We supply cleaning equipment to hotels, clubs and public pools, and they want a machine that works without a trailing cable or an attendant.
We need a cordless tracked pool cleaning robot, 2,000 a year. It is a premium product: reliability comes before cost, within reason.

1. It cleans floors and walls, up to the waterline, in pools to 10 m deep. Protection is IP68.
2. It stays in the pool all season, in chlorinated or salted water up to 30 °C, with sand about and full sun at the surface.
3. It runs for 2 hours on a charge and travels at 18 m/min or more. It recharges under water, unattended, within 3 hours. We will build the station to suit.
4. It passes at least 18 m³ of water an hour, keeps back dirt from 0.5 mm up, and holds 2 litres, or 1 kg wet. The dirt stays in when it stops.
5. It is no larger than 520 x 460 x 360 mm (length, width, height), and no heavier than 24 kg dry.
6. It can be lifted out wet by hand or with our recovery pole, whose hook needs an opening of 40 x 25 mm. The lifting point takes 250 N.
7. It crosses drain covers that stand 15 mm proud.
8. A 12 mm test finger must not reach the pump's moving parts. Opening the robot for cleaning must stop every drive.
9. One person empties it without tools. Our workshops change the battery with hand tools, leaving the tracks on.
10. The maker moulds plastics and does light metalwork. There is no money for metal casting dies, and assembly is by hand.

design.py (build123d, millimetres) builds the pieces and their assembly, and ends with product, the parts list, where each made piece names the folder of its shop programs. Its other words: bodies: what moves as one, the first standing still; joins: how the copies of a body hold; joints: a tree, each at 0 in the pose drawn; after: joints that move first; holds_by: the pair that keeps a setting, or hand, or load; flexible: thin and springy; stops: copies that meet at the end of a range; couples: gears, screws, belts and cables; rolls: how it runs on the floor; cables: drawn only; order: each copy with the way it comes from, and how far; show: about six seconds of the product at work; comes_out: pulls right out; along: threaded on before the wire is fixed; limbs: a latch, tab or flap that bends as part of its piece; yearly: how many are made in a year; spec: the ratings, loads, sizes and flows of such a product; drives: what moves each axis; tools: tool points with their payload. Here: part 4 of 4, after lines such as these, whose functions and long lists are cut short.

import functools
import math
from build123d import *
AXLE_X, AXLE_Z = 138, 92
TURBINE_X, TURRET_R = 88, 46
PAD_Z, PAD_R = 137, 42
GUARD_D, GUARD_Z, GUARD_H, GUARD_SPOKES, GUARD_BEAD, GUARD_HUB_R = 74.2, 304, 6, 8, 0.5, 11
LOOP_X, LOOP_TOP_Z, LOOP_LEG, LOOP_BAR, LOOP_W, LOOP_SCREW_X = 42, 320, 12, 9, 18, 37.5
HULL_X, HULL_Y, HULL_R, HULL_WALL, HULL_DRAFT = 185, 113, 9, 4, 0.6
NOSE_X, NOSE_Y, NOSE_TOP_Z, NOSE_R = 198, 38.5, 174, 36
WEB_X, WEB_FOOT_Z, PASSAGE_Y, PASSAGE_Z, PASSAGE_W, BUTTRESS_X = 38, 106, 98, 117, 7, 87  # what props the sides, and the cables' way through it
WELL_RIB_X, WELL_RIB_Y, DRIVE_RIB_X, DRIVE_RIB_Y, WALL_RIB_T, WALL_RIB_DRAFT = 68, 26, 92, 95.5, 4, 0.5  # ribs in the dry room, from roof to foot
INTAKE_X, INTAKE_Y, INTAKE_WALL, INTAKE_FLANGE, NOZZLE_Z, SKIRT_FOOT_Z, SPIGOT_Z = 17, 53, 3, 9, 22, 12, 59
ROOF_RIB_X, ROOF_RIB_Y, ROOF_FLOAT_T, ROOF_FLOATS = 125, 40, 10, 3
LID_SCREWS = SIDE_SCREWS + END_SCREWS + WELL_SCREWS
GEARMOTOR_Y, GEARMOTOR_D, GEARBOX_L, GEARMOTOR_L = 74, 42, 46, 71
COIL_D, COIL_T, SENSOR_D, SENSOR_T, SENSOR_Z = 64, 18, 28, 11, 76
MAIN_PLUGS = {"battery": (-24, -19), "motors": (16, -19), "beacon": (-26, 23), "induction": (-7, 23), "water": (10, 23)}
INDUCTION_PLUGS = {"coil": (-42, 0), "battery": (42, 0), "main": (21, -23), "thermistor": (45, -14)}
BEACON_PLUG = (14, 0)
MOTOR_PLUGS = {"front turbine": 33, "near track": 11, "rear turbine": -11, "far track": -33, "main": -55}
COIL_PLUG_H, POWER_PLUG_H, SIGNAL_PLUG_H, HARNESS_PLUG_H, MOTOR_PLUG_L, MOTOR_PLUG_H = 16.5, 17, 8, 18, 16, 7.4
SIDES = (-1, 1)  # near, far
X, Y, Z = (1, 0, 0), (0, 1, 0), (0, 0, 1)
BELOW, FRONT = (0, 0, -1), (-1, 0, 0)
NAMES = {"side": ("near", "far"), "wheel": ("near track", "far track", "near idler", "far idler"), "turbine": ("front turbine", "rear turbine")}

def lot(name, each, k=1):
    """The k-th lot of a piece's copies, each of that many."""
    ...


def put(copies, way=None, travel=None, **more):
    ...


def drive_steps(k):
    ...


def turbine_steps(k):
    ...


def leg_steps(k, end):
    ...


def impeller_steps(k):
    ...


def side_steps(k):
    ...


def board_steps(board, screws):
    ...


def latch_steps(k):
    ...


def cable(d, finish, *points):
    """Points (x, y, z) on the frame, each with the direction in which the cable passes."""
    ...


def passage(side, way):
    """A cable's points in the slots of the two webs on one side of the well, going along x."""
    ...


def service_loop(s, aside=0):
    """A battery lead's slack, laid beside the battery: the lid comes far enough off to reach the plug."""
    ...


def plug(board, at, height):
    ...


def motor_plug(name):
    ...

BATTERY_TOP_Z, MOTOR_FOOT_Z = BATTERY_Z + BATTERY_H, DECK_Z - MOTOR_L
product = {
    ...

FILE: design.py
    # Charging, 29.4 V 8 A: receiving coil > induction board (tuning, rectifier, TVS clamp, ideal diode, shunt, 12 A fuse) > battery's charging lead.
    # Comparators on that board detune the coil above 8 A or 29.4 V, so the tuned coil is never left without a load.
    # The battery's thermistor has a lead to the induction board, which stops the charge above 45 C; the main board reads the current, ends the charge and answers the station.
    # Power, 25.9 V, 7 A and 13 A peak: battery > main board (15 A fuse; cut-off switch, open unless the controller holds it shut) > harness > motor board.
    # Logic, 3.3 V 0.05 A: two reed switches in series > converter on the main board > controller, gyroscope, Bluetooth; by signal leads to beacon board, induction board and water sensor.
    # A second converter on the motor board feeds its controller and thermistor, and the motors' Hall sensors and encoders.
    # Motors: one MCT8316Z driver each (95 milliohms, 8 A peak); one ten-core cable each for phases, Hall sensors and encoder. Limits: tracks 2.3 A, turbines 4.3 A.
    # There is no brake, and no button outside. The hood is the stop: its magnet closes both reed switches, so lifting it cuts logic and all four drives
    # before the blades are bare. Put on the other way round, it keeps the robot switched off for transport and storage.
    # Heat, about 50 W: motors > frames > four legs > gap pads > lid > water. In a pool of 30 C the frames reach about 50 C, the gearmotors 60 and the air 40.
    "cables": [
        cable(5, "white plastic", ((COIL_T + HULL_WALL + 1 - NOSE_X, -20, PAD_Z - 16), X), ((-162, -40, 122), (0.2, -1, 0)), (plug("induction", INDUCTION_PLUGS["coil"], COIL_PLUG_H), Z)),
        cable(5, "red plastic", *service_loop(-1), ((-118, -86, 121), (1, 0.1, 0.2)), ((-92, -74, 124), (0.8, 0.5, 0)), (plug("induction", INDUCTION_PLUGS["battery"], POWER_PLUG_H), Z)),
        cable(2.5, "white plastic", *service_loop(-1, 8), ((-120, -77, 116), (1, 0.2, 0.1)), ((-84, -58, 119), (0.8, 0.6, 0.2)), (plug("induction", INDUCTION_PLUGS["thermistor"], SIGNAL_PLUG_H), Z)),
        cable(5, "red plastic", *service_loop(1), (plug("main", MAIN_PLUGS["battery"], POWER_PLUG_H), Z)),
        cable(6, "black plastic", (plug("main", MAIN_PLUGS["motors"], HARNESS_PLUG_H), BELOW), ((-74, 95, PASSAGE_Z), (1, 0.2, 0)), *passage(1, 1), ((68, 82, 103), (0.2, -0.7, -0.7)),
              ((66, 58, 72), (0, -0.3, -1)), (motor_plug("main"), X)),
        cable(5, "grey plastic", (motor_plug("front turbine"), FRONT), ((66, -46, 68), (0, -0.6, 1)), ((68, -82, 103), (-0.2, -0.7, 0.7)), *passage(-1, -1),
              ((-66, -70, 106), (-0.1, 1, -0.4)), ((-WELL_RIB_X - 3, -WELL_RIB_Y, 93), Y), ((18 - TURBINE_X, 0, MOTOR_FOOT_Z), Z)),
        cable(5, "grey plastic", (motor_plug("rear turbine"), FRONT), ((67, 8, 68), Z), ((TURBINE_X - 18, 0, MOTOR_FOOT_Z), Z)),
        *[cable(5, "grey plastic", (motor_plug(name), FRONT), ((WELL_RIB_X + 3, -MOTOR_PLUGS[name] * 0.6 + s * 7, 68), Z), ((92, s * 18, AXLE_Z), X), ((AXLE_X - GEARMOTOR_D / 2 - 0.5, s * 18, AXLE_Z), X)) for name, s in zip(NAMES["wheel"], SIDES)],
        cable(2.5, "black plastic", (plug("main", MAIN_PLUGS["beacon"], SIGNAL_PLUG_H), BELOW), ((-136, 20, 136), (0.25, -1, 0)), (plug("beacon", BEACON_PLUG, SIGNAL_PLUG_H), Z)),
        cable(2.5, "black plastic", (plug("main", MAIN_PLUGS["induction"], SIGNAL_PLUG_H), BELOW), ((-123, 18, 130), (0, -1, 0)), ((-121, -20, 130), (0.4, -1, 0)), (plug("induction", INDUCTION_PLUGS["main"], SIGNAL_PLUG_H), Z)),
        cable(2.5, "black plastic", (plug("main", MAIN_PLUGS["water"], SIGNAL_PLUG_H), BELOW), ((-124, 44, 132), FRONT), ((-165, 40, 124), (-1, -0.3, -0.6)), ((-181, 26, 102), (-0.4, -0.5, -1)),
              ((-189, 9, SENSOR_Z + 11), (0, -0.65, -0.75))),
    ],
    "order": [
        put("Hull-1"), put(["Axle insert-1", "Axle insert-3"], (0, -1, 0), 15), put(["Axle insert-2", "Axle insert-4"], Y, 15), put(lot("Turbine pin", 2), Z, 15),
        put(["Receiving coil-1", "Desiccant pack-1"], BELOW, 140), put("Water sensor-1", BELOW, 60),
        {"group": "front frame", "steps": [put("Front frame-1"), put(lot("Standoff", 10), Z, 12), *turbine_steps(1), *leg_steps(1, "Front")]},
        put("@front frame", BELOW, 165), put(lot("Frame screw", 4), BELOW, 20),
        {"group": "rear frame", "steps": [put("Rear frame-1"), *turbine_steps(2), *drive_steps(1), *drive_steps(2), put(lot("Bracket screw", 4), Z, 15),
                                          put("Tie bar-1", BELOW, 15), put(lot("Tie screw", 4), BELOW, 18), put("Thermal pad-1", BELOW, 10), *leg_steps(2, "Rear")]},
        put("@rear frame", BELOW, 165), put(lot("Frame screw", 4, 2), BELOW, 20),
        *board_steps("Main board-1", lot("Board screw", 4)), *board_steps("Induction board-1", lot("Board screw", 4, 2)),
        *board_steps("Beacon board-1", lot("Board screw", 2, 5)), *board_steps("Motor board-1", lot("Board screw", 2, 6) + lot("Board screw", 2, 7)),
        put(["Rim gasket-1", "Well gasket-1"], BELOW, 10),
        {"group": "lid", "steps": [put("Lid-1"), put(lot("Weld stud", 2), Z, 12), put("Relief valve-1", BELOW, 15), put("Valve nut-1", Z, 12), put("Intake-1", Z, 30),
                                   put("Battery cradle-1", Z, 20), put("Battery-1", Z, 25),
                                   {"group": "strap", "steps": [put("Battery strap-1"), put("Battery pad-1", BELOW, 80)]}, put("@strap", Z, 80), put(lot("Strap nut", 2), Z, 15)]},
        put("@lid", BELOW, 85), put(lot("Lid screw", len(LID_SCREWS)), BELOW, 22),
        *side_steps(1), *side_steps(2), put("Hood gasket-1", Z, 70), *[put(copy, Z, 70) for copy in lot("Roof float", ROOF_FLOATS)], *impeller_steps(1), *impeller_steps(2),
        # The meshes are welded to the inside of the finished basket, where the flow presses them on.
        {"group": "filter", "steps": [put("Filter basket-1"), put(lot("Side mesh", 2) + lot("End mesh", 2), Z, 170), put("Intake flap-1", Z, 150),
                                      put("Flap strip-1", Z, 150), put(lot("Flap screw", 3), Z, 155), put("Filter cover-1", Z, 25)]},
        put("@filter", Z, 180),
        {"group": "hood", "steps": [put("Hood-1"), put(lot("Stack", 2), Z, 50), put(lot("Guard", 2), Z, 12), put("Lifting loop-1", Z, 10), put(lot("Loop screw", 2), BELOW, 20),
                                    put(lot("Ribbed insert", 4), BELOW, 105), put(lot("Insert screw", 8), BELOW, 15), put("Hood magnet-1", (0, -1, 0), 15)]},
        put("@hood", Z, 190), *latch_steps(1), *latch_steps(2), put(lot("End screw", 8), BELOW, 25), put(lot("Bumper bar", 2), BELOW, 15), put(lot("Bumper screw", 4), BELOW, 12),
    ],
    "show": [
        {"move": {"front turbine": 1080, "rear turbine": 1080, "flap": 45}, "seconds": 1},
        {"move": {"roll": 480, "front turbine": 4320, "rear turbine": 4320}, "seconds": 2.5, "steady": True},
        {"move": {"roll": 0, "front turbine": 7560, "rear turbine": 7560}, "seconds": 2.5, "steady": True},
    ],
    "spec": {"size": [460, 410, 320], "grams": 21000, "volts": 25.9, "watts": 180, "ip": 68, "run_hours": 2,
             "loads": [{"on": "Lifting loop-1", "newtons": 250, "way": Z, "at": (0, 0, LOOP_TOP_Z - LOOP_BAR)}, {"in": "Hull-1", "bar": 1}],  # lifted out wet; at 10 m the 1 bar acts from outside
             "flows": [{"of": "water", "bar": 0.1, "in": (0, 0, NOZZLE_Z + 2), "out": (e * TURBINE_X, 28, GUARD_Z - 6), "open": {"flap": 45}, "bore": 20} for e in (-1, 1)]},
}
